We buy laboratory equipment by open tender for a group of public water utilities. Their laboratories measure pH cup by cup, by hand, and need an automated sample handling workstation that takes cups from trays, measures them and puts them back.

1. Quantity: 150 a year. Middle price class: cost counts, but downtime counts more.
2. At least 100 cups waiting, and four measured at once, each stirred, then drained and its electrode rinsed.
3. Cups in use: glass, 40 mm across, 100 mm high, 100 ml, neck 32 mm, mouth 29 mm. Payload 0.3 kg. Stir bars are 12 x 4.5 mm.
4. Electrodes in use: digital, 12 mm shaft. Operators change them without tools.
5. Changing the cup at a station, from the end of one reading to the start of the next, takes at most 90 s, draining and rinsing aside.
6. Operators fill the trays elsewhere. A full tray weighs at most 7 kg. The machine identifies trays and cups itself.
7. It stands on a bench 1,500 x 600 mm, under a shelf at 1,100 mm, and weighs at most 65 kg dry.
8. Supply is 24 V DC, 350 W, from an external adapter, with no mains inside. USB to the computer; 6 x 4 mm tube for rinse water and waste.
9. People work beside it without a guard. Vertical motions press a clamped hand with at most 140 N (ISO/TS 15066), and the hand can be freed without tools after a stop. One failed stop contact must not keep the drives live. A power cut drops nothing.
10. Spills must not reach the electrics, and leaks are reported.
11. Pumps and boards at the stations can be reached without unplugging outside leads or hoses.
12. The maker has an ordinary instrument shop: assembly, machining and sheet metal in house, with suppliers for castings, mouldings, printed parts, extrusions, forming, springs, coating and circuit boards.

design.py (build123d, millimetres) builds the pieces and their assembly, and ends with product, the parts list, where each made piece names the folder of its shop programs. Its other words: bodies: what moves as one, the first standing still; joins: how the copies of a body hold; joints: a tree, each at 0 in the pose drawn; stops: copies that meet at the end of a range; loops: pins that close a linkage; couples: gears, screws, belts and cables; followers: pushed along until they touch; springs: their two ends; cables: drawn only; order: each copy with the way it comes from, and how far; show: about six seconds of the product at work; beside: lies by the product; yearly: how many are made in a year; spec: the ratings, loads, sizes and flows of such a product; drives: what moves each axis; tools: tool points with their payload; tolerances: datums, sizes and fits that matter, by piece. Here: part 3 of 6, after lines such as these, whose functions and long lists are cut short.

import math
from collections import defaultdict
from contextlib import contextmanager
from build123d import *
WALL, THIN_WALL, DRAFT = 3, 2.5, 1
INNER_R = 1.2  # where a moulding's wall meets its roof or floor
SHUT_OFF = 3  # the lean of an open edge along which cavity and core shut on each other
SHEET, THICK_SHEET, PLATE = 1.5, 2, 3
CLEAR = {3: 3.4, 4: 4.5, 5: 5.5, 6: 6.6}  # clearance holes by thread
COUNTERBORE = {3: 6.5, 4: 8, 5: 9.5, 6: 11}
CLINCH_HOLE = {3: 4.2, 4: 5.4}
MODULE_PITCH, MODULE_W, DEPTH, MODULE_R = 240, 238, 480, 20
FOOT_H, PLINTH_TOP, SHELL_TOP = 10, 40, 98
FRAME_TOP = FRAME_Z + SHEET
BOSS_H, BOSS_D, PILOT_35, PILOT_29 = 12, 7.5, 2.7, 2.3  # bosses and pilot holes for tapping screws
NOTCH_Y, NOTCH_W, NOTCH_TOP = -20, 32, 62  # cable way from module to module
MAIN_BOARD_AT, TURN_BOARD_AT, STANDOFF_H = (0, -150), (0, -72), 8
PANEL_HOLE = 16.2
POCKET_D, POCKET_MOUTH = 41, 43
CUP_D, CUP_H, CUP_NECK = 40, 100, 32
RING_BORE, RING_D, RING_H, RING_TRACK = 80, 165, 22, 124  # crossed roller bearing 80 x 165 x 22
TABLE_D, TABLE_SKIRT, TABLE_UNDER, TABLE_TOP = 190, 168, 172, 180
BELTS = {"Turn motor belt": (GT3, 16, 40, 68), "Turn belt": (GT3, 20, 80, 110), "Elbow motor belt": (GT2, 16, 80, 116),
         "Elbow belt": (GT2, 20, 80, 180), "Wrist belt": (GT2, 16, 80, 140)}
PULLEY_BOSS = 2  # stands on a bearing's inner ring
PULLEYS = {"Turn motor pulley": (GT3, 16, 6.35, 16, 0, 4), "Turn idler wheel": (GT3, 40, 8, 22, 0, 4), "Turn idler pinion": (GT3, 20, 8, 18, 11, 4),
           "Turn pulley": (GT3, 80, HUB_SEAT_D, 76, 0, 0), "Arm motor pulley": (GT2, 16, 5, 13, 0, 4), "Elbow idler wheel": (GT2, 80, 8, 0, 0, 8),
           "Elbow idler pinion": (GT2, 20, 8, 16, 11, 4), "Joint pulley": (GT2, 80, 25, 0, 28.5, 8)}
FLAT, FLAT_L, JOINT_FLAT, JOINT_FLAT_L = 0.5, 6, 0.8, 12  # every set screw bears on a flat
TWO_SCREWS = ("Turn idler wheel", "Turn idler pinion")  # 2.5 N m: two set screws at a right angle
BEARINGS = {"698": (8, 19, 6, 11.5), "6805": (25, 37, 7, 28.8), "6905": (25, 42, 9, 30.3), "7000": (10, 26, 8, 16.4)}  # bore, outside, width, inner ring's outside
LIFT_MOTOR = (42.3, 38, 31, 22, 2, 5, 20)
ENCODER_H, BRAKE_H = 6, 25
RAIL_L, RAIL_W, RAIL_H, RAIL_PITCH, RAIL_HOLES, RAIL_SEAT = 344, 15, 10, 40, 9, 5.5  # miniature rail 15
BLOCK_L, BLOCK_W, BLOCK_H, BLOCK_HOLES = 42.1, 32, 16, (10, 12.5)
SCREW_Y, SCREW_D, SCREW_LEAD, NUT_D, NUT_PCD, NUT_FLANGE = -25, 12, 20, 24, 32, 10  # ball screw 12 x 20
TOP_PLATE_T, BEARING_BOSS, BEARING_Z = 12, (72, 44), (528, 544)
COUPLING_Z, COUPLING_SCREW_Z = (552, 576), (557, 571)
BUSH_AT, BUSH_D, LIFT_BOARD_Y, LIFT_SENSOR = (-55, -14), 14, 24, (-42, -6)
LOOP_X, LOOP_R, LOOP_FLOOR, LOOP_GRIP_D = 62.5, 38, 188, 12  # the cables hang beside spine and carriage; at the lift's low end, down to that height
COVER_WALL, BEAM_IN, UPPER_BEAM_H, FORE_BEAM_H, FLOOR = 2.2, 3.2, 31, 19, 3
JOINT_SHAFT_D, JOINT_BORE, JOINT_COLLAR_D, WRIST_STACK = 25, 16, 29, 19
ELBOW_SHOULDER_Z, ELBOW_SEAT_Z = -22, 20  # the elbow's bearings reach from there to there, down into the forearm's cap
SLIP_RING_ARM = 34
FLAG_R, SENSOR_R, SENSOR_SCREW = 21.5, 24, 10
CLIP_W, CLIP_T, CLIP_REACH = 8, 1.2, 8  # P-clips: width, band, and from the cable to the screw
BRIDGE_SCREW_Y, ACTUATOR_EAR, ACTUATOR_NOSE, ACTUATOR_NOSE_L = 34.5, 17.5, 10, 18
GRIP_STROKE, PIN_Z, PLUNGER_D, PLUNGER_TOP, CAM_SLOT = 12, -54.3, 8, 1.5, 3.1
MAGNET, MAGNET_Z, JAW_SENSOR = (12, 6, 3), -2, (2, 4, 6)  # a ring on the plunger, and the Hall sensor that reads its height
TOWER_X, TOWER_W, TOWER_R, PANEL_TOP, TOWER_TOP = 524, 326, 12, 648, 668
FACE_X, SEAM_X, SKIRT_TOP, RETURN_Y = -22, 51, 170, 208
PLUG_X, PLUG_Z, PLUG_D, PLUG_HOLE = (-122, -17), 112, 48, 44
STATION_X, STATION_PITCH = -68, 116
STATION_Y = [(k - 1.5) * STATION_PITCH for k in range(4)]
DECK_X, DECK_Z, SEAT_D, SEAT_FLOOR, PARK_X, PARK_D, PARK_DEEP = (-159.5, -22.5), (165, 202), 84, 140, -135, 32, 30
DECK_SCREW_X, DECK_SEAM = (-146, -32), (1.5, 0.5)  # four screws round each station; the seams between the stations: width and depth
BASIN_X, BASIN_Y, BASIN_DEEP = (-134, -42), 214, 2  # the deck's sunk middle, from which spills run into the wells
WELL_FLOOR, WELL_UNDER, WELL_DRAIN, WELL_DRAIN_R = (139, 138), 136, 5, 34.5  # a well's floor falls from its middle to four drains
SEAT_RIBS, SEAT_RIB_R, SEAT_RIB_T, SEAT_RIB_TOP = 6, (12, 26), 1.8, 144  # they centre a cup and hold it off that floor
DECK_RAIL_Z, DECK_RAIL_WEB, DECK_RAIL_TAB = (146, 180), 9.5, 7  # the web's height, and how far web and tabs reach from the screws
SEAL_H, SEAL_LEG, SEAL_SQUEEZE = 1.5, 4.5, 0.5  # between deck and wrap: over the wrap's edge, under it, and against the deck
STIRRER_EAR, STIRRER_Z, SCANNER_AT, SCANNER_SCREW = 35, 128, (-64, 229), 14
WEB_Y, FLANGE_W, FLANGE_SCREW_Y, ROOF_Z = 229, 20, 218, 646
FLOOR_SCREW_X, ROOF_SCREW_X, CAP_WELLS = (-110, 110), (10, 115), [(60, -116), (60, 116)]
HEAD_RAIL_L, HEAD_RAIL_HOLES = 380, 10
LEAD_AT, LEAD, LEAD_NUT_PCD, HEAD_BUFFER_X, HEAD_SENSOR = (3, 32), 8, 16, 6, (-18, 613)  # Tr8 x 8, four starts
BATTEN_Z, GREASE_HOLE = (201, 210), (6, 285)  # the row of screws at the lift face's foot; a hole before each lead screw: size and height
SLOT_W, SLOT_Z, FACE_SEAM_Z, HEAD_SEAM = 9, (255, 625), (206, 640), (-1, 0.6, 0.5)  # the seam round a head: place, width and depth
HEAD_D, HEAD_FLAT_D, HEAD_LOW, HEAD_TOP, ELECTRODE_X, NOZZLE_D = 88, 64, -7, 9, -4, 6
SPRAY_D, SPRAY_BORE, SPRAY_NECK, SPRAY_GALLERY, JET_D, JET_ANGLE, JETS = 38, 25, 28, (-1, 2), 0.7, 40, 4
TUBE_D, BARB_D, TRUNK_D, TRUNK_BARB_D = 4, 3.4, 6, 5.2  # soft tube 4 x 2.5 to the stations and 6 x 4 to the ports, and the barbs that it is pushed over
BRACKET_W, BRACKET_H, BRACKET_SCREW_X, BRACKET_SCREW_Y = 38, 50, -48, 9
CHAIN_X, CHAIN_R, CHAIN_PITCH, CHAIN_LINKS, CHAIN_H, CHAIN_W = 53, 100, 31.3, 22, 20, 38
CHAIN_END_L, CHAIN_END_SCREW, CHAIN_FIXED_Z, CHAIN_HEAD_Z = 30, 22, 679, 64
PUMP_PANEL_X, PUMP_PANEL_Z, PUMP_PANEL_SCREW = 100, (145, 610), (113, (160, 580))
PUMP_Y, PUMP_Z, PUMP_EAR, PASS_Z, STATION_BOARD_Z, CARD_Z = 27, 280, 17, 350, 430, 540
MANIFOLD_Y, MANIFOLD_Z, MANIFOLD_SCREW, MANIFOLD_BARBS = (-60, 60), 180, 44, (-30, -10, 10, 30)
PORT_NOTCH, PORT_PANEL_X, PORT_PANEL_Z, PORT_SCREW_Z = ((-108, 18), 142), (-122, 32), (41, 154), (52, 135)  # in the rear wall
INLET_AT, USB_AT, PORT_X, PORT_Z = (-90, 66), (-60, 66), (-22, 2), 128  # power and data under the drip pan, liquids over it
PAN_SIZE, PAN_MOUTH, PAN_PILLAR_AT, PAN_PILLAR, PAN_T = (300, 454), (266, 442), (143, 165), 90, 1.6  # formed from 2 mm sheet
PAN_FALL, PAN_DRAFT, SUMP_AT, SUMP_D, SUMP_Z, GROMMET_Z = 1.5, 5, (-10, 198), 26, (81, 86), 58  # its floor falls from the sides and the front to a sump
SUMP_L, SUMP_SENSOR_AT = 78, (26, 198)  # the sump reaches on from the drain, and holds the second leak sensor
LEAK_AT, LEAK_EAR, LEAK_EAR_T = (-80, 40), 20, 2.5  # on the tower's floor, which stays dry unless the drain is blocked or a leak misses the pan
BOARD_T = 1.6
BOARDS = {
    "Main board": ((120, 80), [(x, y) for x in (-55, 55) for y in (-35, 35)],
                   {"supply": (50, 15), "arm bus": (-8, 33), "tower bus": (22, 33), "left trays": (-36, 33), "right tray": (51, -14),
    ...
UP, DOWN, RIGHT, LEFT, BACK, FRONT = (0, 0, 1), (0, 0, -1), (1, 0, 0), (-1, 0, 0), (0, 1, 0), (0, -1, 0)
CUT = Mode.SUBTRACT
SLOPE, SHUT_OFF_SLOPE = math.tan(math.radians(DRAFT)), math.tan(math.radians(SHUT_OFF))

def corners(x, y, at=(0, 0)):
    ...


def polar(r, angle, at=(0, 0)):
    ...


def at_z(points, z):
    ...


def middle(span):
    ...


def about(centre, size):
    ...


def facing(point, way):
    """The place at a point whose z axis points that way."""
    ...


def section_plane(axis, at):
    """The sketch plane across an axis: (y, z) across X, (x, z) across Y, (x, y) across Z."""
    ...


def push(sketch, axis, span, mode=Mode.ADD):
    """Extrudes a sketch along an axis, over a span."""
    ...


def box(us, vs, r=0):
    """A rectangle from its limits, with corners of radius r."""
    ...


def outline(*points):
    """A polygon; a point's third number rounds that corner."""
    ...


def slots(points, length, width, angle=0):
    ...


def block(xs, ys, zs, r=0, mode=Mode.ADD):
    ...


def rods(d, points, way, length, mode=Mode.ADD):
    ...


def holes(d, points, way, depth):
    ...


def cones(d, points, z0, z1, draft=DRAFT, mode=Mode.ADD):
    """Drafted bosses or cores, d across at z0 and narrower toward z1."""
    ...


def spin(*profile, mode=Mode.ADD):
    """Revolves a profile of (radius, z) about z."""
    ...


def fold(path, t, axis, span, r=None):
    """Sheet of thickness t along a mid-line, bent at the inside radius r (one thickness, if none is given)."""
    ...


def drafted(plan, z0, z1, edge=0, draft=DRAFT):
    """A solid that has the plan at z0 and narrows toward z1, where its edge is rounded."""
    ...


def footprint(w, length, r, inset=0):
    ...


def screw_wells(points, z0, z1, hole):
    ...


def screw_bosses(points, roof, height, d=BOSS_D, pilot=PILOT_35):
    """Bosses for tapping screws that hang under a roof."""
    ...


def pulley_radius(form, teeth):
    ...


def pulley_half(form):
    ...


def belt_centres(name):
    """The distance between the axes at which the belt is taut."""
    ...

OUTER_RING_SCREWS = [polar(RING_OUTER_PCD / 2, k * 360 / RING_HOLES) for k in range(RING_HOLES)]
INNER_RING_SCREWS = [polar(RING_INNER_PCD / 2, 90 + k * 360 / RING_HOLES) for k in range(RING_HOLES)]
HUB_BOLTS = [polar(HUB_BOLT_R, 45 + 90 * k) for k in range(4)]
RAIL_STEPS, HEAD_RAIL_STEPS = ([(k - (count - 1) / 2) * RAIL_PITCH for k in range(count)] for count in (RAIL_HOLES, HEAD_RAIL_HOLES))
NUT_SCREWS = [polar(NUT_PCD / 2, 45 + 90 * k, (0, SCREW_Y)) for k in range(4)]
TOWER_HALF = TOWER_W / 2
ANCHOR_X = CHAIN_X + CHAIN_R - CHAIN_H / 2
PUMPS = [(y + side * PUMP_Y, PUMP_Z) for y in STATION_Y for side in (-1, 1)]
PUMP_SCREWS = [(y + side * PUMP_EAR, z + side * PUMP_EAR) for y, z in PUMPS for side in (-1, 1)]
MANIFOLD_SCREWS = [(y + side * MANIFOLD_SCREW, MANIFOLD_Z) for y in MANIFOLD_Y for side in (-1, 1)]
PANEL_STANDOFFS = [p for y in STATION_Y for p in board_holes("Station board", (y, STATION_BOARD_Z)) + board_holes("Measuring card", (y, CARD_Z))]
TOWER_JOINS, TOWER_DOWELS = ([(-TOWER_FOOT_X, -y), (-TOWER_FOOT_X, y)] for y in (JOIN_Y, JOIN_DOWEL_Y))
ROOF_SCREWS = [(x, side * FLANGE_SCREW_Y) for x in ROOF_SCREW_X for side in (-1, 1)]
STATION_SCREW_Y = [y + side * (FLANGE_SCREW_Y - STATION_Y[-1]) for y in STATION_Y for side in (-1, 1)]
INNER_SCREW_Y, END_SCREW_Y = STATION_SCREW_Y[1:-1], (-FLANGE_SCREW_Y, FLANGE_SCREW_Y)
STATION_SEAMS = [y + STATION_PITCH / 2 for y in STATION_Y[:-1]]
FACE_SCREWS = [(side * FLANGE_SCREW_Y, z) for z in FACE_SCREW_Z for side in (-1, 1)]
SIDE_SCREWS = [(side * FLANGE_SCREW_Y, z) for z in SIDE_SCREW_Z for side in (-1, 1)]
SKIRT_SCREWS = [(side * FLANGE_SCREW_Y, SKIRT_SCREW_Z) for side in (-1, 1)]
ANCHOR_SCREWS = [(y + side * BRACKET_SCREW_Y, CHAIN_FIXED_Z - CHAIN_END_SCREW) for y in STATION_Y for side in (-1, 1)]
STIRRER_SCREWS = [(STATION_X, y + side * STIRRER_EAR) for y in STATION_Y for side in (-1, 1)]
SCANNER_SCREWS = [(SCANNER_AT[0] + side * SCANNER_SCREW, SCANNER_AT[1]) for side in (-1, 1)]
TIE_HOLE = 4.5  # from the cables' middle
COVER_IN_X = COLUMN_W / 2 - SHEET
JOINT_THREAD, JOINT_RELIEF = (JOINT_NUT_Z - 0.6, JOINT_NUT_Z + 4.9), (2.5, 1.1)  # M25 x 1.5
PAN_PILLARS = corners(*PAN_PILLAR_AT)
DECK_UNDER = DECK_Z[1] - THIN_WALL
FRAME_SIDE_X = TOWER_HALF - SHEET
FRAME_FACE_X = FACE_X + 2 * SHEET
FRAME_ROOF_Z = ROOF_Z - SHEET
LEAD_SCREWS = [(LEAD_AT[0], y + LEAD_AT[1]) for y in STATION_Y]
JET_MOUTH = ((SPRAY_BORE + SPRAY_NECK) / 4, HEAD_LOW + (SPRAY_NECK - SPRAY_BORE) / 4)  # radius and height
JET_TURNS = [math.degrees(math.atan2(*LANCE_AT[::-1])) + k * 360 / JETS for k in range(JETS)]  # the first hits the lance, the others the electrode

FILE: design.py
def jet(turn):
    """A jet's mouth, and the way from there into the spray ring."""
    return Vector(*polar(JET_MOUTH[0], turn), JET_MOUTH[1]), Vector(*polar(math.sin(math.radians(JET_ANGLE)), turn), math.cos(math.radians(JET_ANGLE)))


def make_spray_ring():
    """Pressed into the head, it closes a gallery round electrode and lance; its jets wash both, and the water runs down them into the cup."""
    r, bore, neck, (z0, z1) = SPRAY_D / 2 + 0.045, SPRAY_BORE / 2, SPRAY_NECK / 2, SPRAY_GALLERY
    with BuildPart() as ring:
        spin((bore, z1), (neck, z1), (neck, z0), (r - 0.4, z0), (r, z0 - 0.6), (r, HEAD_LOW), (neck, HEAD_LOW), (bore, HEAD_LOW + neck - bore))
        for mouth, way in map(jet, JET_TURNS):
            holes(JET_D, [mouth - way / 2], way, 8.5)
    return ring.part


NOZZLE_TOP, NOZZLE_TIP, NOZZLE_BORE, LANCE_D, LANCE_SEAT, LANCE_GRIP = 29, SPRAY_GALLERY[1] - HEAD_TOP, 1.6, 3, 14, 2.9
BARB_NECK, BARB_STEP = (22, 26), 0.25


def make_nozzle():
    """z = 0 bears on the head; the tube goes over the barb at the top, and a suction lance is pressed in from below."""
    r, barb, (z0, z1) = NOZZLE_D / 2 + 0.03, BARB_D / 2, BARB_NECK
    with BuildPart() as nozzle:
        spin((0, NOZZLE_TIP), (r - 0.4, NOZZLE_TIP), (r, NOZZLE_TIP + 0.8), (r, 0), (4.5, 0), (4.5, 18), (3.5, 19), (barb, 19), (barb, z0), (barb - BARB_STEP, z0),
             (barb - BARB_STEP, z1), (barb, z1), (1.3, NOZZLE_TOP), (0, NOZZLE_TOP))
        holes(LANCE_GRIP, [(0, 0, NOZZLE_TIP)], UP, LANCE_SEAT)
        holes(NOZZLE_BORE, [(0, 0, NOZZLE_TOP)], DOWN, NOZZLE_TOP - NOZZLE_TIP)
    return nozzle.part


LANCE_L = 121  # ends 2.5 mm over a cup's floor while the head measures, and 0.5 with the head on its buffer
LANCE_RINGS, LANCE_RING = (-4, -9), (1, 0.15)  # grooves into which the nozzle settles: places, width and depth


def make_suction_lance():
    """A PTFE tube: it buckles under 4 N if it comes down on a hand or on glass."""
    with BuildPart() as lance:
        rods(LANCE_D, [(0, 0, 0)], DOWN, LANCE_L)
        holes(LANCE_D - 1, [(0, 0, 0)], DOWN, LANCE_L)
        for z in LANCE_RINGS:
            revolve(Plane.XZ * box((LANCE_D / 2 - LANCE_RING[1], LANCE_D), (z, z + LANCE_RING[0])), Axis.Z, mode=CUT)
    return lance.part


def make_pump_panel():
    x, y = PUMP_PANEL_X + THICK_SHEET / 2, WEB_Y - THICK_SHEET / 2
    with BuildPart() as panel:
        fold([(x + 22, -y), (x, -y), (x, y), (x + 22, y)], THICK_SHEET, "Z", PUMP_PANEL_Z)
        for d, points in ((29, PUMPS), (25, [(y, PASS_Z) for y in STATION_Y]), (CLINCH_HOLE[3], PUMP_SCREWS + MANIFOLD_SCREWS + PANEL_STANDOFFS)):
            holes(d, [(PUMP_PANEL_X, y, z) for y, z in points], RIGHT, THICK_SHEET)
        holes(CLINCH_HOLE[4], [(PUMP_PANEL_SCREW[0], -WEB_Y, z) for z in PUMP_PANEL_SCREW[1]], BACK, 2 * WEB_Y)
    return panel.part


def make_tower_roof():
    x, z = ANCHOR_X - SHEET / 2, ROOF_Z - SHEET / 2
    with BuildPart() as roof:
        fold([(FRAME_FACE_X + 3, z), (x, z), (x, TOWER_TOP - 4)], SHEET, "Y", (-WEB_Y, WEB_Y))
        holes(CLEAR[4], at_z(ROOF_SCREWS, ROOF_Z), DOWN, SHEET)
        holes(CLINCH_HOLE[4], at_z(CAP_WELLS, ROOF_Z), DOWN, SHEET)
        holes(CLINCH_HOLE[3], [(ANCHOR_X, y, z) for y, z in ANCHOR_SCREWS], LEFT, SHEET)
        for ys in ((-200, -135), (-95, 95), (135, 200)):
            block((10, 115), ys, (FRAME_ROOF_Z, ROOF_Z), 12, CUT)
    return roof.part


BATTEN_SCREW_Z = middle(BATTEN_Z)


def make_lift_face():
    x = (FACE_X + SHEET, FRAME_FACE_X)
    with BuildPart() as face:
        push(box((-WEB_Y + 3, WEB_Y - 3), (DECK_Z[1] - 2, PANEL_TOP), 2), "X", x)
        push(slots([(y, middle(SLOT_Z)) for y in STATION_Y], SLOT_Z[1] - SLOT_Z[0] + SLOT_W, SLOT_W, 90), "X", x, CUT)
        push(slots([(y, middle(FACE_SEAM_Z)) for y in STATION_SEAMS], FACE_SEAM_Z[1] - FACE_SEAM_Z[0], SHEET, 90), "X", x, CUT)  # seams between the stations
        holes(CLEAR[4], [(x[0], y, z) for y, z in FACE_SCREWS], RIGHT, SHEET)
        holes(CLEAR[3], [(x[0], y, BATTEN_SCREW_Z) for y in STATION_SCREW_Y], RIGHT, SHEET)
        holes(GREASE_HOLE[0], [(x[0], y, GREASE_HOLE[1]) for _, y in LEAD_SCREWS], RIGHT, SHEET)
    return face.part


def make_face_batten():
    """Takes the screws at the lift face's foot, and keeps its slotted strips in line."""
    with BuildPart() as batten:
        push(box((-WEB_Y + 3, WEB_Y - 3), BATTEN_Z, 2), "X", (FRAME_FACE_X, FRAME_FACE_X + PLATE))
        holes(3, [(FRAME_FACE_X, y, BATTEN_SCREW_Z) for y in STATION_SCREW_Y], RIGHT, PLATE)
    return batten.part


PORT_SCREWS = [(x, z) for x in (PORT_PANEL_X[0] + 7, PORT_PANEL_X[1] - 7) for z in PORT_SCREW_Z]

def make_tower_wrap():
    """The L-shaped front and rear walls, joined by the skirt under the deck."""
    x, y, r, seam = SHEET / 2 - TOWER_HALF, (DEPTH - SHEET) / 2, TOWER_R - SHEET, SEAM_X - 0.3
    with BuildPart() as wrap:
        fold([(seam, -y), (x, -y), (x, y), (seam, y)], SHEET, "Z", (PLINTH_TOP, SKIRT_TOP), r)
        for side in (-1, 1):
            fold([(seam, side * y), (FACE_X + SHEET / 2, side * y), (FACE_X + SHEET / 2, side * RETURN_Y)], SHEET, "Z", (SKIRT_TOP + 2, PANEL_TOP), r)
            block((FACE_X + TOWER_R + 2, seam), about(side * y, SHEET), (SKIRT_TOP, SKIRT_TOP + 2))
        holes(PLUG_HOLE, [(x, -DEPTH / 2, PLUG_Z) for x in PLUG_X], BACK, SHEET)
        holes(CLEAR[4], [(FACE_X, y, z) for y, z in FACE_SCREWS], RIGHT, SHEET)
        holes(CLEAR[3], [(FACE_X, y, BATTEN_SCREW_Z) for y in END_SCREW_Y], RIGHT, SHEET)
        holes(CLEAR[3], [(-TOWER_HALF, y, z) for y, z in SKIRT_SCREWS], RIGHT, SHEET)
        holes(25, [(-TOWER_HALF, NOTCH_Y, GROMMET_Z)], RIGHT, SHEET)
        push(box(PORT_NOTCH[0], (0, PORT_NOTCH[1]), 5), "Y", (0, DEPTH), CUT)  # under the port panel
        holes(CLINCH_HOLE[3], [(x, DEPTH / 2, z) for x, z in PORT_SCREWS], FRONT, SHEET)
    return wrap.part


SPOUT_DROP = 8
SPOUT_AT = (SUMP_AT[0], SUMP_Z[0] - PAN_T - SPOUT_DROP)


def make_port_panel():
    """Carries all that is plugged into the robot, so that nothing hangs on the side cover."""
    with BuildPart() as panel:
        push(box(PORT_PANEL_X, PORT_PANEL_Z, 4), "Y", (DEPTH / 2, DEPTH / 2 + SHEET))
        for d, points in ((CLEAR[3], PORT_SCREWS), (PANEL_HOLE, [INLET_AT, USB_AT]), (8.2, [(x, PORT_Z) for x in PORT_X]), (12, [SPOUT_AT])):
            holes(d, [(x, DEPTH / 2, z) for x, z in points], BACK, SHEET)
    return panel.part


def make_side_cover():
    x, y, wall = TOWER_HALF - SHEET / 2, (DEPTH - SHEET) / 2, (FRAME_SIDE_X, TOWER_HALF)
    with BuildPart() as cover:
        fold([(SEAM_X + 0.3, -y), (x, -y), (x, y), (SEAM_X + 0.3, y)], SHEET, "Z", (PLINTH_TOP, PANEL_TOP), TOWER_R - SHEET)
        push(slots([(y, z + 9 * k) for y in (-75, 0, 75) for z in (62, 560) for k in range(5)], 60, 3), "X", wall, CUT)  # vents
        holes(CLEAR[4], [(FRAME_SIDE_X, y, z) for y, z in SIDE_SCREWS], RIGHT, SHEET)
    return cover.part


def tower_cap_body(wall=0):
    """The cap without the bays for the chains; with a wall, the room inside it."""
    inset = SHEET + 0.3 + wall
    with BuildPart(mode=Mode.PRIVATE) as body:
        add(drafted(box((FACE_X + SHEET + inset, TOWER_HALF - inset), about(0, DEPTH - 2 * inset), TOWER_R - inset), ROOF_Z, TOWER_TOP - wall, INNER_R if wall else 2))
    return body.part


def chain_bays():
    with BuildPart(mode=Mode.PRIVATE) as bays:
        for y in STATION_Y:
            add(drafted(box((ANCHOR_X - 0.5, TOWER_HALF + 10), about(y, CHAIN_W + 5), 2), TOWER_TOP, ROOF_Z, draft=SHUT_OFF))
    return bays.part


def make_tower_cap():
    with BuildPart() as cap:
        add(tower_cap_body())
        add(tower_cap_body(THIN_WALL), mode=CUT)
        add(chain_bays(), mode=CUT)
        screw_wells(CAP_WELLS, TOWER_TOP, ROOF_Z, CLEAR[4])
    return cap.part


SEATS, PARKS = [(STATION_X, y) for y in STATION_Y], [(PARK_X, y) for y in STATION_Y]
WELL_DRAINS = [p for seat_at in SEATS for p in corners(*polar(WELL_DRAIN_R, 60), seat_at)]  # beside the stirrer and clear of its ears
PARK_DRAINS = [(x + 8, y) for x, y in PARKS]
SCANNER_HOLE = (SCANNER_AT[0], SCANNER_AT[1] - 4)
DECK_IN = TOWER_HALF + DECK_X[0]  # from the wrap's outside


def deck_body(wall=0):
    """The deck's outside, open toward the tower; with a wall, the room inside it."""
    top, (wide, deep) = DECK_Z[1] - wall, DECK_SEAM
    edge, lean = DECK_X[1] + wall - 0.4, (DECK_Z[1] - DECK_Z[0]) * SHUT_OFF_SLOPE
    with BuildPart(mode=Mode.PRIVATE) as body:
        add(drafted(footprint(TOWER_W, DEPTH, TOWER_R, DECK_IN + wall), DECK_Z[0], top, 0 if wall else 2.5))
        push(outline((-TOWER_W, DECK_Z[0]), (edge + lean, DECK_Z[0]), (edge, DECK_Z[1]), (-TOWER_W, DECK_Z[1])), "Y", about(0, DEPTH), Mode.INTERSECT)
        add(drafted(box((BASIN_X[0] - wall, BASIN_X[1] + wall), about(0, 2 * (BASIN_Y + wall)), 8 + wall), top, top - BASIN_DEEP, draft=30), mode=CUT)
        for y in () if wall else STATION_SEAMS:
            add(drafted(box((-TOWER_HALF, DECK_X[0] + (top - DECK_Z[0]) * SLOPE + deep), about(y, wide)), top, SKIRT_TOP + 4, draft=0.5), mode=CUT)
            block((-TOWER_HALF, 0), about(y, wide), (top - deep, top), 0, CUT)
    return body.part


def deck_wells():
    """The hollows of the stations' wells, with their crowned floors and their ribs, and of the parking wells."""
    (crown, gutter), r = WELL_FLOOR, SEAT_D / 2
    with BuildPart(mode=Mode.PRIVATE) as ribs:
        with PolarLocations(0, SEAT_RIBS):
            add(drafted(box(SEAT_RIB_R, about(0, SEAT_RIB_T)), gutter, SEAT_RIB_TOP))
        cones(POCKET_D, [(0, 0)], SEAT_FLOOR, SEAT_RIB_TOP, -25, CUT)
    with BuildPart(mode=Mode.PRIVATE) as well:
        spin((0, crown), (r - (DECK_Z[1] - gutter) * math.tan(math.radians(3)), gutter), (r, DECK_Z[1]), (0, DECK_Z[1]))
        add(ribs.part, mode=CUT)
    with BuildPart(mode=Mode.PRIVATE) as wells:
        with Locations(*SEATS):
            add(well.part)
        cones(PARK_D, PARKS, DECK_Z[1], DECK_Z[1] - PARK_DEEP, 2)
    return wells.part


def make_station_deck():
    """Every well drains at its lowest place, into the drip pan."""
    with BuildPart() as deck:
        add(deck_body())
        add(deck_body(THIN_WALL), mode=CUT)
        cones(SEAT_D + 2 * THIN_WALL, SEATS, DECK_UNDER, WELL_UNDER, 3)
        cones(PARK_D + 2 * THIN_WALL, PARKS, DECK_UNDER, DECK_UNDER - PARK_DEEP, 2)
        add(deck_wells(), mode=CUT)
        screw_bosses(STIRRER_SCREWS, WELL_UNDER, WELL_UNDER - STIRRER_Z, 6, PILOT_29)
        cones(WELL_DRAIN + 3, WELL_DRAINS, WELL_UNDER, WELL_UNDER - 2)  # drip noses
        holes(WELL_DRAIN, at_z(WELL_DRAINS, WELL_UNDER - 2), UP, 5)
        holes(WELL_DRAIN, at_z(PARK_DRAINS, DECK_UNDER - PARK_DEEP), UP, THIN_WALL)
        holes(CLEAR[4], [(x, y, DECK_UNDER) for x in DECK_SCREW_X for y in STATION_SCREW_Y], UP, THIN_WALL)
        holes(CLEAR[3], at_z(SCANNER_SCREWS, DECK_UNDER), UP, THIN_WALL)
        holes(7, at_z([SCANNER_HOLE], DECK_UNDER), UP, THIN_WALL)
    return deck.part


def make_deck_rail():
    """One runs under each long edge of the deck, from frame to frame; x = 0 is its row of screws."""
    x, z = DECK_RAIL_WEB - SHEET / 2, DECK_UNDER - SHEET / 2
    ends = [-FLANGE_SCREW_Y, *STATION_SCREW_Y, FLANGE_SCREW_Y]
    with BuildPart() as rail:
        block(about(x, SHEET), about(0, 2 * (FLANGE_SCREW_Y + 8)), DECK_RAIL_Z)
        for y0, y1 in zip(ends[::2], ends[1::2]):
            fold([(-DECK_RAIL_TAB, z), (x, z), (x, DECK_RAIL_Z[1])], SHEET, "Y", (y0 - 8, y1 + 8))
        holes(CLINCH_HOLE[4], [(0, y, DECK_UNDER) for y in INNER_SCREW_Y], DOWN, SHEET)
        holes(CLEAR[4], [(0, y, DECK_UNDER) for y in END_SCREW_Y], DOWN, SHEET)
    return rail.part


PAN_Z = FRAME_TOP + 2 + PAN_PILLAR  # under its flange


def drip_pan_body(wall=0):
    """The pan's inside, or with a wall its outside."""
    (w, length), (x, y), (z0, z1), fall = PAN_MOUTH, SUMP_AT, SUMP_Z, math.tan(math.radians(PAN_FALL))
    gutter = z1 - wall - (length - y) * fall
    with BuildPart(mode=Mode.PRIVATE) as body:
        add(drafted(footprint(w, length, 20, -wall), PAN_Z + PAN_T, z0 - wall, draft=PAN_DRAFT))
        vee = outline((x, gutter), (x + w, gutter + w * fall), (x + w, 2 * PAN_Z), (x - w, 2 * PAN_Z), (x - w, gutter + w * fall))
        extrude(section_plane("Y", length) * vee, amount=2 * length, dir=(0, -1, fall), mode=Mode.INTERSECT)
        floor = [edge for face in body.faces() if face.normal_at().Z < -0.9 for edge in face.edges()]
        fillet([edge for edge in floor if floor.count(edge) == 1], 3 + wall)
        add(drafted(slots([(x + (SUMP_L - SUMP_D) / 2, y)], SUMP_L + 2 * wall, SUMP_D + 2 * wall), z1 + 3, z0 - wall, draft=2 * PAN_DRAFT))
        fillet(body.edges().group_by(Axis.Z)[0], 2 + wall)
    return body.part


def make_drip_pan():
    """Lies under the deck, the pumps and every tube joint, and drains through the rear wall."""
    with BuildPart() as pan:
        add(drip_pan_body(PAN_T))
        block(about(0, PAN_SIZE[0]), about(0, PAN_SIZE[1]), (PAN_Z, PAN_Z + PAN_T))
        add(drip_pan_body(), mode=CUT)
        holes(CLEAR[4], at_z(PAN_PILLARS, PAN_Z), UP, PAN_T)
        holes(9, at_z(TOWER_JOINS, PAN_Z), UP, PAN_T)  # way of the driver to the joining plate's screws
        holes(8.2, [(*SUMP_AT, SUMP_Z[0])], DOWN, PAN_T)
    return pan.part


# ======================================================================== Boards, bare

def bare_board(name):
    (length, width), screws, _ = BOARDS[name]
    with BuildPart() as board:
        block(about(0, length), about(0, width), (0, BOARD_T), 3)
        holes(3.2, at_z(screws, 0), UP, BOARD_T)
    return board.part


def make_main_board():
    return bare_board("Main board")


def make_drive_board():
    return bare_board("Drive board")


def make_station_board():
    return bare_board("Station board")


def make_measuring_card():
    return bare_board("Measuring card")


def make_tray_board():
    return bare_board("Tray board")


def make_light_board():
    return bare_board("Light board")


# ======================================================================== Bought parts, to their catalogue sizes

CAP_HEADS, BUTTON_HEADS = {3: (5.5, 3, 2.5), 4: (7, 4, 3), 5: (8.5, 5, 4)}, {3: (5.7, 1.65, 2), 4: (7.6, 2.2, 2.5), 5: (9.5, 2.75, 3)}  # across, high, key
TAPPING_HEADS = {2.9: (5.5, 2.4), 3.5: (6.6, 2.9)}
CLINCH_BODY = {3: (6.3, 1.5), 4: (7.9, 2)}


def hexagon(across_flats, zs, mode=Mode.ADD):
    with BuildSketch(mode=Mode.PRIVATE) as plan:
        RegularPolygon(across_flats / 2, 6, major_radius=False)
    push(plan.sketch, "Z", zs, mode)


def shank(d, length):
    return [(0, -length), (0.38 * d, -length), (d / 2, 0.12 * d - length), (d / 2, 0)]


def cap_screw(d, length):
    across, high, key = CAP_HEADS[d]
    with BuildPart() as screw:
        spin(*shank(d, length), (across / 2, 0), (across / 2, 0.9 * high), (0.45 * across, high), (0, high))
        hexagon(key, (0.45 * high, high), CUT)
    return screw.part


def button_screw(d, length):
    across, high, key = BUTTON_HEADS[d]
    with BuildPart() as screw:
        spin(*shank(d, length), (across / 2, 0), (across / 2, 0.15 * high), (0.45 * across, 0.4 * high), (0.22 * across, high), (0, high))
        hexagon(key * 0.95, (0.4 * high, high), CUT)
    return screw.part


def tapping_screw(d, length):
    across, high = TAPPING_HEADS[d]
    with BuildPart() as screw:
        spin((0, -length), (0.1 * d, -length), (d / 2, 0.8 * d - length), (d / 2, 0), (across / 2, 0), (across / 2, 0.58 * high), (0.33 * across, high), (0, high))
        for xs, ys in ((about(0, d), about(0, 0.2 * d)), (about(0, 0.2 * d), about(0, d))):
            block(xs, ys, (0.46 * high, high), 0, CUT)
    return screw.part


def set_screw(d, length):
    with BuildPart() as screw:
        spin(*shank(d, length), (0, 0))
        hexagon(d / 2, (-0.5 * d, 0), CUT)
    return screw.part


def dowel(d, length):
    with BuildPart() as pin:
        spin((0, 0), (0.4 * d, 0), (d / 2, 0.1 * d), (d / 2, length - 0.1 * d), (0.4 * d, length), (0, length))
    return pin.part


def make_pull_dowel():
    """DIN 7979: the M3 thread in its outer end takes a puller."""
    with BuildPart() as pin:
        add(dowel(5, 12))
        holes(3, [(0, 0, 0)], UP, 6)
    return pin.part


def sleeve(bore, outside, zs):
    with BuildPart() as ring:
        rods(outside, [(0, 0, zs[0])], UP, zs[1] - zs[0])
        holes(bore, [(0, 0, zs[0])], UP, zs[1] - zs[0])
    return ring.part


def hex_nut(d, across_flats, high):
    r, corner = across_flats / 2, across_flats / math.sqrt(3)
    with BuildPart() as nut:
        hexagon(across_flats, (0, high))
        spin((d / 2, 0), (r - 0.01, 0), (corner + 0.1, 0.2 * high), (corner + 0.1, 0.8 * high), (r - 0.01, high), (d / 2, high), mode=Mode.INTERSECT)
    return nut.part


def clinch_nut(d):
    (across, high), neck = CLINCH_BODY[d], CLINCH_HOLE[d]
    with BuildPart() as nut:
        spin((d / 2, -0.9), (neck / 2, -0.9), (neck / 2, 0), (across / 2, 0), (across / 2, high), (d / 2, high))
    return nut.part


def pillar(d, across_flats, length, stud):
    """A male-female standoff: the stud points down from z = 0."""
    with BuildPart() as body:
        hexagon(across_flats, (0, length))
        rods(d, [(0, 0, 0)], DOWN, stud)
        holes(d, [(0, 0, length)], DOWN, 2 * d)
    return body.part


def make_rubber_foot():
    with BuildPart() as foot:
        spin((0, -FOOT_H), (6.3, -FOOT_H), (7.5, 0), (2, 0), (2, 9.5), (1.5, 10), (0, 10))
    return foot.part


def inner_ring(kind):
    bore, _, width, rim = BEARINGS[kind]
    return sleeve(bore, rim, (0, width))


def outer_ring(kind):
    _, outside, width, rim = BEARINGS[kind]
    with BuildPart() as ring:
        spin((rim / 2 + 0.3, 0), (outside / 2 - 0.3, 0), (outside / 2, 0.3), (outside / 2, width - 0.3), (outside / 2 - 0.3, width), (rim / 2 + 0.3, width))
    return ring.part


RING_SCREW_SEAT = RING_H - 5.4


def make_slewing_outer_ring():
    r = RING_TRACK / 2 + 0.2
    with BuildPart() as ring:
        spin((r, 0), (RING_D / 2 - 1, 0), (RING_D / 2, 1), (RING_D / 2, RING_H - 1), (RING_D / 2 - 1, RING_H), (r, RING_H), (r, RING_H / 2 + 3), (r - 3, RING_H / 2), (r, RING_H / 2 - 3))
        holes(CLEAR[5], at_z(OUTER_RING_SCREWS, 0), UP, RING_H)
        holes(COUNTERBORE[5], at_z(OUTER_RING_SCREWS, RING_SCREW_SEAT), UP, RING_H)
    return ring.part


def make_slewing_inner_ring():
    r = RING_TRACK / 2
    with BuildPart() as ring:
        spin((RING_BORE / 2, 0), (r, 0), (r, RING_H / 2 - 3), (r - 3, RING_H / 2), (r, RING_H / 2 + 3), (r, RING_H), (RING_BORE / 2, RING_H))
        holes(5, at_z(INNER_RING_SCREWS, 0), UP, RING_H)
    return ring.part


def set_screw_z(name):
    form, _, _, hub, _, _ = PULLEYS[name]
    return pulley_half(form) + form["hub"] / 2 if hub else 0


def set_screw_ways(name):
    return [RIGHT, BACK] if name in TWO_SCREWS else [RIGHT] if PULLEYS[name][5] else []


def pulley(name):
    """z = 0 is the middle of the teeth; the hub lies above, the boss below, and the set screw along x."""
    form, teeth, bore, hub, boss, _ = PULLEYS[name]
    r, half, p = pulley_radius(form, teeth) - form["land"], pulley_half(form), form["pitch"]
    with BuildSketch(mode=Mode.PRIVATE) as toothed:
        Circle(r)
        with PolarLocations(r, teeth):
            Polygon((-form["tooth"], -0.2 * p), (0.1, -0.33 * p), (0.1, 0.33 * p), (-form["tooth"], 0.2 * p), align=None, mode=CUT)
    with BuildPart() as wheel:
        push(toothed.sketch, "Z", about(0, form["face"]))
        for way in (UP, DOWN):
            rods(2 * r + 1.5 * p, [(0, 0, way[2] * form["face"] / 2)], way, form["flange"])
        if hub:
            rods(hub, [(0, 0, half)], UP, form["hub"])
        if boss:
            rods(boss, [(0, 0, -half)], DOWN, PULLEY_BOSS)
        holes(bore, [(0, 0, -20)], UP, 40)
        for way in set_screw_ways(name):
            holes(3, [(0, 0, set_screw_z(name))], way, 50)
        if name == "Joint pulley":
            holes(3, [(0, FLAG_R, half)], DOWN, 5)
        if name == "Turn pulley":
            holes(CLEAR[4], at_z(HUB_BOLTS, -20), UP, 40)
    return wheel.part


def belt(name):
    """The small pulley turns about the origin, the large one on +x; the teeth are drawn on the free runs."""
    form, n1, n2, _ = BELTS[name]
    r1, r2, centres, p = pulley_radius(form, n1), pulley_radius(form, n2), belt_centres(name), form["pitch"]
    normal = 90 + math.degrees(math.asin((r2 - r1) / centres))
    run = math.sqrt(centres ** 2 - (r2 - r1) ** 2)

    def loop(out):
        a, b = polar(r1 + out, normal), polar(r2 + out, normal, (centres, 0))
        with BuildSketch(mode=Mode.PRIVATE) as shape:
            with BuildLine():
                Line(a, b)
                ThreePointArc(b, (centres + r2 + out, 0), (b[0], -b[1]))
                Line((b[0], -b[1]), (a[0], -a[1]))
                ThreePointArc((a[0], -a[1]), (-r1 - out, 0), a)
            make_face()
        return shape.sketch

    first, last = (math.sqrt(2 * r * form["tooth"]) + p / 2 for r in (r1, r2))
    with BuildSketch(mode=Mode.PRIVATE) as teeth:
        with Locations(*[Pos(polar(first + k * p, normal - 90, polar(r1 - form["land"], normal))) * Rot(0, 0, normal) for k in range(int((run - first - last) / p) + 1)]):
            Polygon((-form["tooth"], -0.17 * p), (0.1, -0.32 * p), (0.1, 0.32 * p), (-form["tooth"], 0.17 * p), align=None)
        mirror(about=Plane.XZ)
    with BuildPart() as band:
        push(loop(form["back"]) - loop(-form["land"]) + teeth.sketch, "Z", about(0, form["width"]))
    return band.part


def motor_socket(motor):
    """Where the windings' plug goes in, from -y."""
    return 0, -motor[0] / 2 - 2.5, 5 - motor[1]


def encoder_socket(motor, brake=0):
    return 0, -17, -motor[1] - brake - ENCODER_H / 2


def stepper_case(motor, brake=0):
    """z = 0 is the mounting face; the shaft points up, brake and encoder lie below."""
    side, length, pitch, pilot, pilot_h, shaft, _ = motor
    h, c = side / 2, 4.5
    with BuildPart() as case:
        if side < 50:
            push(outline((-h, c - h), (c - h, -h), (h - c, -h), (h, c - h), (h, h - c), (h - c, h), (c - h, h), (-h, h - c)), "Z", (-length, 0))
            holes(3, at_z(corners(pitch / 2, pitch / 2), 0), DOWN, 4.5)
        else:
            block((-h, h), (-h, h), (-length, 0), 4)
            for x, y in corners(h, h):
                block(about(x, 19), about(y, 19), (-length, -5), 4, CUT)
            holes(CLEAR[4], at_z(corners(pitch / 2, pitch / 2), 0), DOWN, 5)
        rods(pilot, [(0, 0, 0)], UP, pilot_h)
        block((-8, 8), (motor_socket(motor)[1], -h), about(motor_socket(motor)[2], 7))
        if brake:
            rods(side - 1, [(0, 0, -length)], DOWN, brake)
        block((-15, 15), (-17, 15), about(encoder_socket(motor, brake)[2], ENCODER_H), 4)
        holes(shaft + 0.06, [(0, 0, pilot_h)], DOWN, length + pilot_h - 1)
        holes(0.52 * side + 0.3, [(0, 0, -5)], DOWN, length - 10)
    return case.part


def stepper_rotor(motor, flat=0):
    side, length, _, _, _, shaft, reach = motor
    r, drum = shaft / 2, 0.26 * side
    with BuildPart() as rotor:
        spin((0, 1.5 - length), (r, 1.5 - length), (r, 5.1 - length), (drum, 5.1 - length), (drum, -5.1), (r, -5.1), (r, reach - 0.4), (r - 0.4, reach), (0, reach))
        if flat:
            block((-r, flat - r), (-r, r), (2.5, reach), 0, CUT)
    return rotor.part


LEAD_NUT_T = 3.5


def make_lead_nut():
    """z = 0 bears on the carriage."""
    with BuildPart() as nut:
        spin((4.03, -LEAD_NUT_T), (11, -LEAD_NUT_T), (11, 0), (5.1, 0), (5.1, 15 - LEAD_NUT_T), (4.03, 15 - LEAD_NUT_T))
        holes(3.5, [(*polar(LEAD_NUT_PCD / 2, 90 * k), 0) for k in range(4)], DOWN, LEAD_NUT_T)
    return nut.part


def make_flanged_bush():
    with BuildPart() as bush:
        spin((4.03, -4.5), (5, -4.5), (5, 0), (7.5, 0), (7.5, 1), (4.03, 1))
    return bush.part


FLOATING_Z = TABLE_TOP - BEARINGS["698"][2]


def make_ball_screw():
    r, neck = SCREW_D / 2, COUPLING_Z[0] - 1
    with BuildPart() as screw:
        spin((0, FLOATING_Z - 0.5), (3.5, FLOATING_Z - 0.5), (4, FLOATING_Z), (4, TABLE_TOP), (5.5, TABLE_TOP), (r, TABLE_TOP + 1), (r, BEARING_Z[0]), (5, BEARING_Z[0]), (5, neck),
             (4, neck), (4, COUPLING_Z[0] + 9.5), (3.5, COUPLING_Z[0] + 10), (0, COUPLING_Z[0] + 10))
        block((-4, 4), (-4, FLAT - 4), (COUPLING_Z[0] + 1, COUPLING_Z[0] + 10), 0, CUT)
    return screw.part


def make_ball_nut():
    """z = 0 bears on the carriage."""
    with BuildPart() as nut:
        spin((SCREW_D / 2 + 0.03, -NUT_FLANGE), (20, -NUT_FLANGE), (20, 0), (NUT_D / 2, 0), (NUT_D / 2, 30), (SCREW_D / 2 + 0.03, 30))
        block((-21, 21), (-15, 15), (-NUT_FLANGE, 30), 0, Mode.INTERSECT)
        holes(CLEAR[4], [(x, y - SCREW_Y, 0) for x, y in NUT_SCREWS], DOWN, NUT_FLANGE)
    return nut.part


COUPLING_BORES = (8, LIFT_MOTOR[5])


def make_coupling():
    z0, z1 = COUPLING_Z
    with BuildPart() as coupling:
        spin((4, z0), (10, z0), (10, z0 + 9), (8.5, z0 + 9), (8.5, z1 - 9), (10, z1 - 9), (10, z1), (2.5, z1), (2.5, z0 + 11), (4, z0 + 11))
        holes(4, [(0, 0, z) for z in COUPLING_SCREW_Z], FRONT, 10)
    return coupling.part


def rail_section(gap=0):
    w, h = RAIL_W / 2 + gap, RAIL_H + gap
    half = [(w, 0), (w, 5.5), (w - 1.2, 7), (w, 8.5), (w, h)]
    return outline(*half, *[(-y, z) for y, z in half[::-1]])


RAILS = {"Rail": (RAIL_L, RAIL_STEPS), "Head rail": (HEAD_RAIL_L, HEAD_RAIL_STEPS)}


def profile_rail(name):
    length, steps = RAILS[name]
    with BuildPart() as rail:
        push(rail_section(), "X", about(0, length))
        holes(3.5, [(x, 0, 0) for x in steps], UP, RAIL_H)
        holes(6, [(x, 0, RAIL_SEAT) for x in steps], UP, RAIL_H)
    return rail.part


def make_rail_block():
    with BuildPart() as runner:
        push(box(about(0, BLOCK_W), (4, BLOCK_H), 0.8) - rail_section(0.04), "X", about(0, BLOCK_L))
        holes(3, at_z(corners(*BLOCK_HOLES), BLOCK_H), DOWN, 4)
    return runner.part


ACTUATOR_Z = FORE_BEAM_H + PLATE
ACTUATOR_EAR_T, ACTUATOR_H, ACTUATOR_FLAT = 1.5, 24, 4
ROD_D, ROD_COLLAR_D, ROD_COLLAR_Z = 4, 6, (-4, -1)


def make_actuator_case():
    """z = 0 bears on the bridge; the rod runs in the nose, which keeps it from turning."""
    with BuildPart() as case:
        rods(ACTUATOR_NOSE, [(0, 0, 0)], DOWN, ACTUATOR_NOSE_L)
        block((-ACTUATOR_NOSE, -ACTUATOR_FLAT), about(0, ACTUATOR_NOSE), (-ACTUATOR_NOSE_L, 0), 0, CUT)
        rods(26, [(0, 0, 0)], UP, ACTUATOR_H)
        push(slots([(0, 0)], 2 * ACTUATOR_EAR + 7, 9, 90), "Z", (0, ACTUATOR_EAR_T))
        block((-16, -12), (-5, 5), (14, 20))
        holes(3.2, [(0, side * ACTUATOR_EAR, 0) for side in (-1, 1)], UP, ACTUATOR_EAR_T)
        holes(ROD_D + 0.1, [(0, 0, -ACTUATOR_NOSE_L)], UP, ACTUATOR_NOSE_L + ACTUATOR_H - 2)
        holes(ROD_COLLAR_D + 0.1, [(0, 0, ROD_COLLAR_Z[1])], DOWN, ROD_COLLAR_Z[1] - ROD_COLLAR_Z[0] + GRIP_STROKE)
    return case.part


def make_actuator_screw():
    tip, r, (z0, z1) = PLUNGER_TOP - ACTUATOR_Z, ROD_D / 2, ROD_COLLAR_Z
    with BuildPart() as rod:
        spin((0, tip), (r - 1, tip), (r, tip + 1), (r, z0), (ROD_COLLAR_D / 2, z0), (ROD_COLLAR_D / 2, z1), (r, z1), (r, ACTUATOR_H - 3), (0, ACTUATOR_H - 3))
    return rod.part


def make_jaw_sensor():
    """The origin lies on the flat of the actuator's nose, at its end."""
    with BuildPart() as sensor:
        block((-JAW_SENSOR[0], 0), about(0, JAW_SENSOR[1]), (0, JAW_SENSOR[2]))
    return sensor.part


SLIP_RING_SPIGOT, SLIP_RING_D, SLIP_RING_Z, SLIP_RING_ARM_T = 25, 22, (1, 10), 1.5
SLIP_RING_AT = ELBOW_SEAT_Z + JOINT_THREAD[1]
SLIP_RING_ARM_Z = UPPER_BEAM_H + STANDOFF_H - SLIP_RING_AT


def make_slip_ring_rotor():
    """z = 0 bears on the elbow shaft's end."""
    r = JOINT_BORE / 2 + 0.01
    with BuildPart() as rotor:
        spin((0, -SLIP_RING_SPIGOT), (r - 1, -SLIP_RING_SPIGOT), (r, 1 - SLIP_RING_SPIGOT), (r, 0), (10, 0), (10, 0.8), (4, 0.8), (4, SLIP_RING_Z[1] - 1.5), (0, SLIP_RING_Z[1] - 1.5))
    return rotor.part


def make_slip_ring_stator():
    z0, z1 = SLIP_RING_Z
    with BuildPart() as stator:
        rods(SLIP_RING_D, [(0, 0, z0)], UP, z1 - z0)
        push(slots([(0, -SLIP_RING_ARM / 2)], SLIP_RING_ARM + 8, 8, 90), "Z", (SLIP_RING_ARM_Z, SLIP_RING_ARM_Z + SLIP_RING_ARM_T))
        holes(8.1, [(0, 0, z0)], UP, z1 - z0 - 1)
        holes(CLEAR[3], [(0, -SLIP_RING_ARM, z0)], UP, z1 - z0)
    return stator.part


SENSOR_H = 8


def make_home_sensor():
    """The lens looks along -x from the origin."""
    with BuildPart() as sensor:
        block((0, 14), (-6, 6), (0, SENSOR_H), 1)
        holes(4, [(0, 0, SENSOR_H / 2)], RIGHT, 0.5)
        holes(3.2, [(SENSOR_SCREW, 0, 0)], UP, SENSOR_H)
    return sensor.part


CHAIN_PLATE, CHAIN_PIN, CHAIN_BAR = 1.8, 6, 1.6
CHAIN_OUTER = (CHAIN_W / 2 - CHAIN_PLATE, CHAIN_W / 2)
CHAIN_INNER = (CHAIN_OUTER[0] - 0.2 - CHAIN_PLATE, CHAIN_OUTER[0] - 0.2)


def chain_plates(pivot, end, pins):
    """A link's two side plates from a pivot to a square end: the inner ones with pins, or the outer ones with holes."""
    (y0, y1), r = CHAIN_INNER if pins else CHAIN_OUTER, CHAIN_H / 2
    for side in (-1, 1):
        rods(CHAIN_H, [(pivot, side * y0, 0)], (0, side, 0), y1 - y0)
        block(sorted((pivot, end)), sorted((side * y0, side * y1)), (-r, r))
        rods(CHAIN_PIN + (0 if pins else 0.2), [(pivot, side * y0, 0)], (0, side, 0), CHAIN_W / 2 - y0, Mode.ADD if pins else CUT)


def chain_bars(xs):
    push(box(about(0, CHAIN_W), about(0, CHAIN_H)) - box(about(0, 2 * CHAIN_INNER[0]), about(0, CHAIN_H - 2 * CHAIN_BAR)), "X", xs)


def make_chain_link():
    """It runs along x from its holes to its pins; +z is the inside of the arch."""
    gap = CHAIN_H / 2 + 0.3
    with BuildPart() as link:
        chain_plates(0, CHAIN_PITCH - gap, False)
        chain_plates(CHAIN_PITCH, gap, True)
        chain_bars((gap, CHAIN_PITCH - gap))
    return link.part


def chain_end(side):
    """The bracket at the chain's fixed end (-1) or at its head (+1)."""
    with BuildPart() as end:
        chain_plates(0, side * CHAIN_END_L, side < 0)
        block(sorted((side * 13, side * CHAIN_END_L)), about(0, 2 * (CHAIN_OUTER if side > 0 else CHAIN_INNER)[1]), (CHAIN_H / 2 - 2, CHAIN_H / 2))
        holes(CLEAR[3], [(side * CHAIN_END_SCREW, k * BRACKET_SCREW_Y, 0) for k in (-1, 1)], UP, CHAIN_H)
    return end.part


ELECTRODE_TOP = 122


def make_electrode():
    with BuildPart() as electrode:
        spin((0, -81), (6, -81, 4), (6, HEAD_TOP), (7, HEAD_TOP), (7, 78), (9.5, 78, 1), (9.5, ELECTRODE_TOP - 8, 2), (4, ELECTRODE_TOP - 6), (3, ELECTRODE_TOP), (0, ELECTRODE_TOP))
    return electrode.part


def make_cup():
    r, neck, wall = CUP_D / 2, CUP_NECK / 2, 1.5
    with BuildPart() as cup:
        spin((0, 0), (r, 0, 2), (r, CUP_H - 20), (neck, CUP_H - 16), (neck, CUP_H - 3), (neck + 1.5, CUP_H - 3), (neck + 1.5, CUP_H), (neck - wall, CUP_H),
             (neck - wall, CUP_H - 16.6), (r - wall, CUP_H - 20.6), (r - wall, 2.5), (0, 2.5))
    return cup.part


def barbs(d, points, way, length):
    """Hose tails, d across their ridge."""
    rods(0.85 * d, points, way, length - d)
    with Locations(*[facing(Vector(p) + Vector(way) * (length - d), way) for p in points]):
        Cone(d / 2, 0.37 * d, d, align=(Align.CENTER, Align.CENTER, Align.MIN))


PUMP_BARB = (28, 13)  # from the pump's axis, and from its mounting face


def make_pump():
    """z = 0 is the mounting face: the head stands on it, the motor lies behind it.
    With plus on its terminal at -x, it draws at the barb on -y and delivers at the barb on +y."""
    with BuildPart() as pump:
        spin((0, -45), (14, -45, 1.5), (14, 0), (20, 0), (20, 22, 3), (0, 22))
        push(slots([(0, 0)], 2 * math.sqrt(2) * PUMP_EAR + 8, 8, 45), "Z", (0, 2))
        for way in (BACK, FRONT):
            barbs(BARB_D, [(0, 0, PUMP_BARB[1])], way, PUMP_BARB[0])
        holes(3.2, [(side * PUMP_EAR, side * PUMP_EAR, 0) for side in (-1, 1)], UP, 2)
    return pump.part


MANIFOLD_H, MANIFOLD_BARB = 14, 17


def make_manifold():
    with BuildPart() as manifold:
        block((-38, 38), (-7, 7), (0, MANIFOLD_H), 2)
        push(slots([(0, 0)], 2 * MANIFOLD_SCREW + 10, 10), "Z", (0, 2))
        barbs(BARB_D, [(x, 0, MANIFOLD_H / 2) for x in MANIFOLD_BARBS], BACK, MANIFOLD_BARB)
        barbs(TRUNK_BARB_D, [(0, 0, MANIFOLD_H / 2)], FRONT, MANIFOLD_BARB)
        holes(3.2, [(side * MANIFOLD_SCREW, 0, 0) for side in (-1, 1)], UP, 2)
    return manifold.part


UNION_IN, UNION_OUT, SPOUT_L = 30, 16, 58

def make_bulkhead_union():
    with BuildPart() as union:
        hexagon(12, (0, 4))
        rods(8, [(0, 0, 0)], DOWN, 18)
        barbs(TRUNK_BARB_D, [(0, 0, 0)], UP, UNION_OUT)
        barbs(TRUNK_BARB_D, [(0, 0, 0)], DOWN, UNION_IN)
        holes(3, [(0, 0, UNION_OUT)], DOWN, UNION_IN + UNION_OUT)
    return union.part


def make_drain_elbow():
    """z = 0 bears under the sump."""
    with BuildPart() as elbow:
        block((-7, 7), (-7, 7), (-SPOUT_DROP - 7, 0), 2)
        rods(8, [(0, 0, 0)], UP, PAN_T + 4.5)
        barbs(9, [(0, 0, -SPOUT_DROP)], BACK, SPOUT_L)
        holes(5, [(0, 0, -SPOUT_DROP - 3)], UP, 30)
        holes(5.2, [(0, 0, -SPOUT_DROP)], BACK, SPOUT_L)
    return elbow.part


def make_deck_seal():
    """It lies on the wrap's edge on three sides and presses on the deck's skirt; what runs down the skirt is shed over it to the outside."""
    with BuildPart() as seal:
        add(drafted(footprint(TOWER_W, DEPTH, TOWER_R), SKIRT_TOP, SKIRT_TOP + SEAL_H, draft=60))
        push(footprint(TOWER_W, DEPTH, TOWER_R, SHEET), "Z", (SKIRT_TOP - SEAL_LEG, SKIRT_TOP))
        push(footprint(TOWER_W, DEPTH, TOWER_R, DECK_IN + SEAL_SQUEEZE), "Z", DECK_Z, CUT)
        block((DECK_X[1], TOWER_W), about(0, 2 * DEPTH), DECK_Z, 0, CUT)
    return seal.part


STIRRER_LOW = -14


def make_stirrer():
    """z = 0 bears on the deck's bosses."""
    with BuildPart() as stirrer:
        spin((0, STIRRER_LOW), (30, STIRRER_LOW, 2), (30, 7.6, 1), (0, 7.6))
        push(slots([(0, 0)], 2 * STIRRER_EAR + 9, 9, 90), "Z", (-2, 0))
        holes(3.2, [(0, side * STIRRER_EAR, 0) for side in (-1, 1)], DOWN, 2)
    return stirrer.part


def make_scanner():
    """Its window looks along -x, over the deck's free rear end, where the arm stops with each cup and the wrist turns its label past."""
    with BuildPart() as scanner:
        push(outline((-18, 0), (24, 0), (24, 46, 3), (-12, 46, 3), (-30, 38, 3), (-30, 22, 3)), "Y", (-9, 9))
        push(box((-7, 7), (25, 35), 2), "X", (-30, -29), CUT)
        holes(3, [(side * SCANNER_SCREW, 0, 0) for side in (-1, 1)], UP, 7)
    return scanner.part


def make_leak_sensor():
    with BuildPart() as sensor:
        block((-15, 15), (-7, 7), (0, 8), 2)
        push(slots([(0, 0)], 2 * LEAK_EAR + 9, 9), "Z", (0, LEAK_EAR_T))
        holes(3.2, [(side * LEAK_EAR, 0, 0) for side in (-1, 1)], UP, LEAK_EAR_T)
    return sensor.part


def make_tray_tag():
    with BuildPart() as tag:
        rods(20, [(0, 0, 0)], UP, 1)
    return tag.part


TRAY_COIL = (32, 40, 2)  # bore, outside, height


PANEL_DEEP = 30


def panel_barrel(poles=(0,)):
    """The M16 x 1 barrel of a panel part, with a pair of terminals behind it at each of these places."""
    spin((0, -26), (7, -26), (7, -12), (8, -11), (8, 0), (0, 0))
    for x in poles:
        for y in (-3, 3):
            block(about(x, 2.8), about(y, 0.5), (-PANEL_DEEP, -26))


def make_power_button():
    with BuildPart() as button:
        panel_barrel((-2.5, 2.5))
        spin((0, 0), (9, 0), (9, 0.8), (7.5, 2), (6.5, 2), (6.5, 1), (5.5, 1), (5.5, 1.8), (0, 1.8))
    return button.part


def make_usb_socket():
    with BuildPart() as socket:
        panel_barrel()
        rods(20, [(0, 0, 0)], UP, 2)
        push(outline((-4.2, -3.9), (4.2, -3.9), (4.2, 2.4), (2.8, 3.9), (-2.8, 3.9), (-4.2, 2.4)), "Z", (-7, 2), CUT)  # USB type B
    return socket.part


def make_supply_socket():
    with BuildPart() as socket:
        panel_barrel()
        rods(20, [(0, 0, 0)], UP, 2)
        holes(12, [(0, 0, 2)], DOWN, 9)
        rods(1.5, at_z(corners(2.5, 2.5), -7), UP, 7)
    return socket.part


STOP_BOX, STOP_BOX_H, STOP_GLAND = 68, 53, (56, 13.5)  # the gland's reach and height


def make_stop_button_body():
    with BuildPart() as body:
        block(about(0, STOP_BOX), about(0, STOP_BOX), (0, STOP_BOX_H), 5)
        fillet(body.edges().group_by(Axis.Z)[-1], 2)
        rods(29.5, [(0, 0, STOP_BOX_H)], UP, 11)
        rods(22, [(0, 0, STOP_GLAND[1])], FRONT, STOP_GLAND[0])
        holes(6, [(x, y, STOP_BOX_H) for x, y in corners(27.5, 27.5)], DOWN, 1.5)
    return body.part


def make_stop_button_head():
    z = STOP_BOX_H + 11
    with BuildPart() as head:
        spin((0, z), (9, z), (9, z + 9), (20, z + 9, 1), (20, z + 28, 7), (0, z + 28))
    return head.part


def grommet(panel):
    """z = 0 is the panel's face."""
    with BuildPart() as ring:
        spin((9.5, 2), (15.5, 2), (15.5, 0), (12.5, 0), (12.5, -panel), (14.5, -panel), (14.5, -panel - 0.8), (12.5, -panel - 2), (9.5, -panel - 2))
    return ring.part


def make_cable_bush():
    """z = 0 bears on the top plate."""
    with BuildPart() as bush:
        spin((2.5, 1.5), (8.5, 1.5), (8.5, 0), (BUSH_D / 2, 0), (BUSH_D / 2, -9), (BUSH_D / 2 - 1, -10), (2.5, -10))
    return bush.part


def make_loop_grip():
    """It fills a notch of the top plate from z = 0 up; the column's cover closes the notch on +x."""
    with BuildPart() as grip:
        for d, zs in ((LOOP_GRIP_D, (0, TOP_PLATE_T)), (LOOP_GRIP_D + 3, (-1.5, 0)), (LOOP_GRIP_D + 3, (TOP_PLATE_T, TOP_PLATE_T + 1.5))):
            push(slots([(d / 2, 0)], 2 * d, d), "Z", zs)
        block((COVER_IN_X - LOOP_X - 0.5, 30), (-10, 10), (-2, 20), 0, CUT)
        holes(5.4, [(0, 0, -2)], UP, 20)
    return grip.part


def make_cable_tie():
    """Through a cable bracket's hole, and round the cables at the origin."""
    xs, ys = (-2.8, 3 + SHEET), (1.13 - TIE_HOLE, 3)
    with BuildPart() as tie:
        push(box((xs[0] - 1, xs[1] + 1), (ys[0] - 1, ys[1] + 1), 1) - box(xs, ys), "Z", about(0, 2.5))
        block((xs[1] + 1, xs[1] + 4.5), about(0, 4.5), about(0, 4.5), 0.5)
    return tie.part


def clip_axis(d):
    """How high over its seat a P-clip holds a cable."""
    return CLIP_T + d / 2


def p_clip(d):
    """z = 0 bears on its seat; the cable runs along x, and the screw lies on +y."""
    axis = [(-CLIP_W / 2, 0, clip_axis(d))]
    with BuildPart() as clip:
        rods(d + 2 * CLIP_T, axis, RIGHT, CLIP_W)
        block(about(0, CLIP_W), (0, CLIP_REACH + CLIP_W / 2), (0, 2 * CLIP_T))
        holes(d, axis, RIGHT, CLIP_W)
        holes(CLEAR[3], [(0, CLIP_REACH, 0)], UP, 2 * CLIP_T)
    return clip.part


def make_hole_plug():
    r = PLUG_HOLE / 2 - 0.05
    with BuildPart() as plug:
        spin((0, 0), (r - 1.3, 0), (r - 1.3, -8), (r - 0.3, -8), (r + 0.5, -SHEET - 1), (r + 0.5, -SHEET - 0.05), (r, -SHEET - 0.05), (r, 0), (PLUG_D / 2, 0), (PLUG_D / 2, 0.5),
             (PLUG_D / 2 - 1, 1.2), (0, 1.2))
        for k in range(3):
            push(slots([(0, 0)], PLUG_D + 9, 3, 60 * k), "Z", (-10, 0), CUT)
    return plug.part


# ======================================================================== Assembly: where each copy goes, and in which order

PLACES, BODIES, JOINS, ORDER = defaultdict(list), defaultdict(list), [], []
bench = {"frame": Location(), "body": "frame", "steps": ORDER}
FLIP = Rot(180, 0, 0)
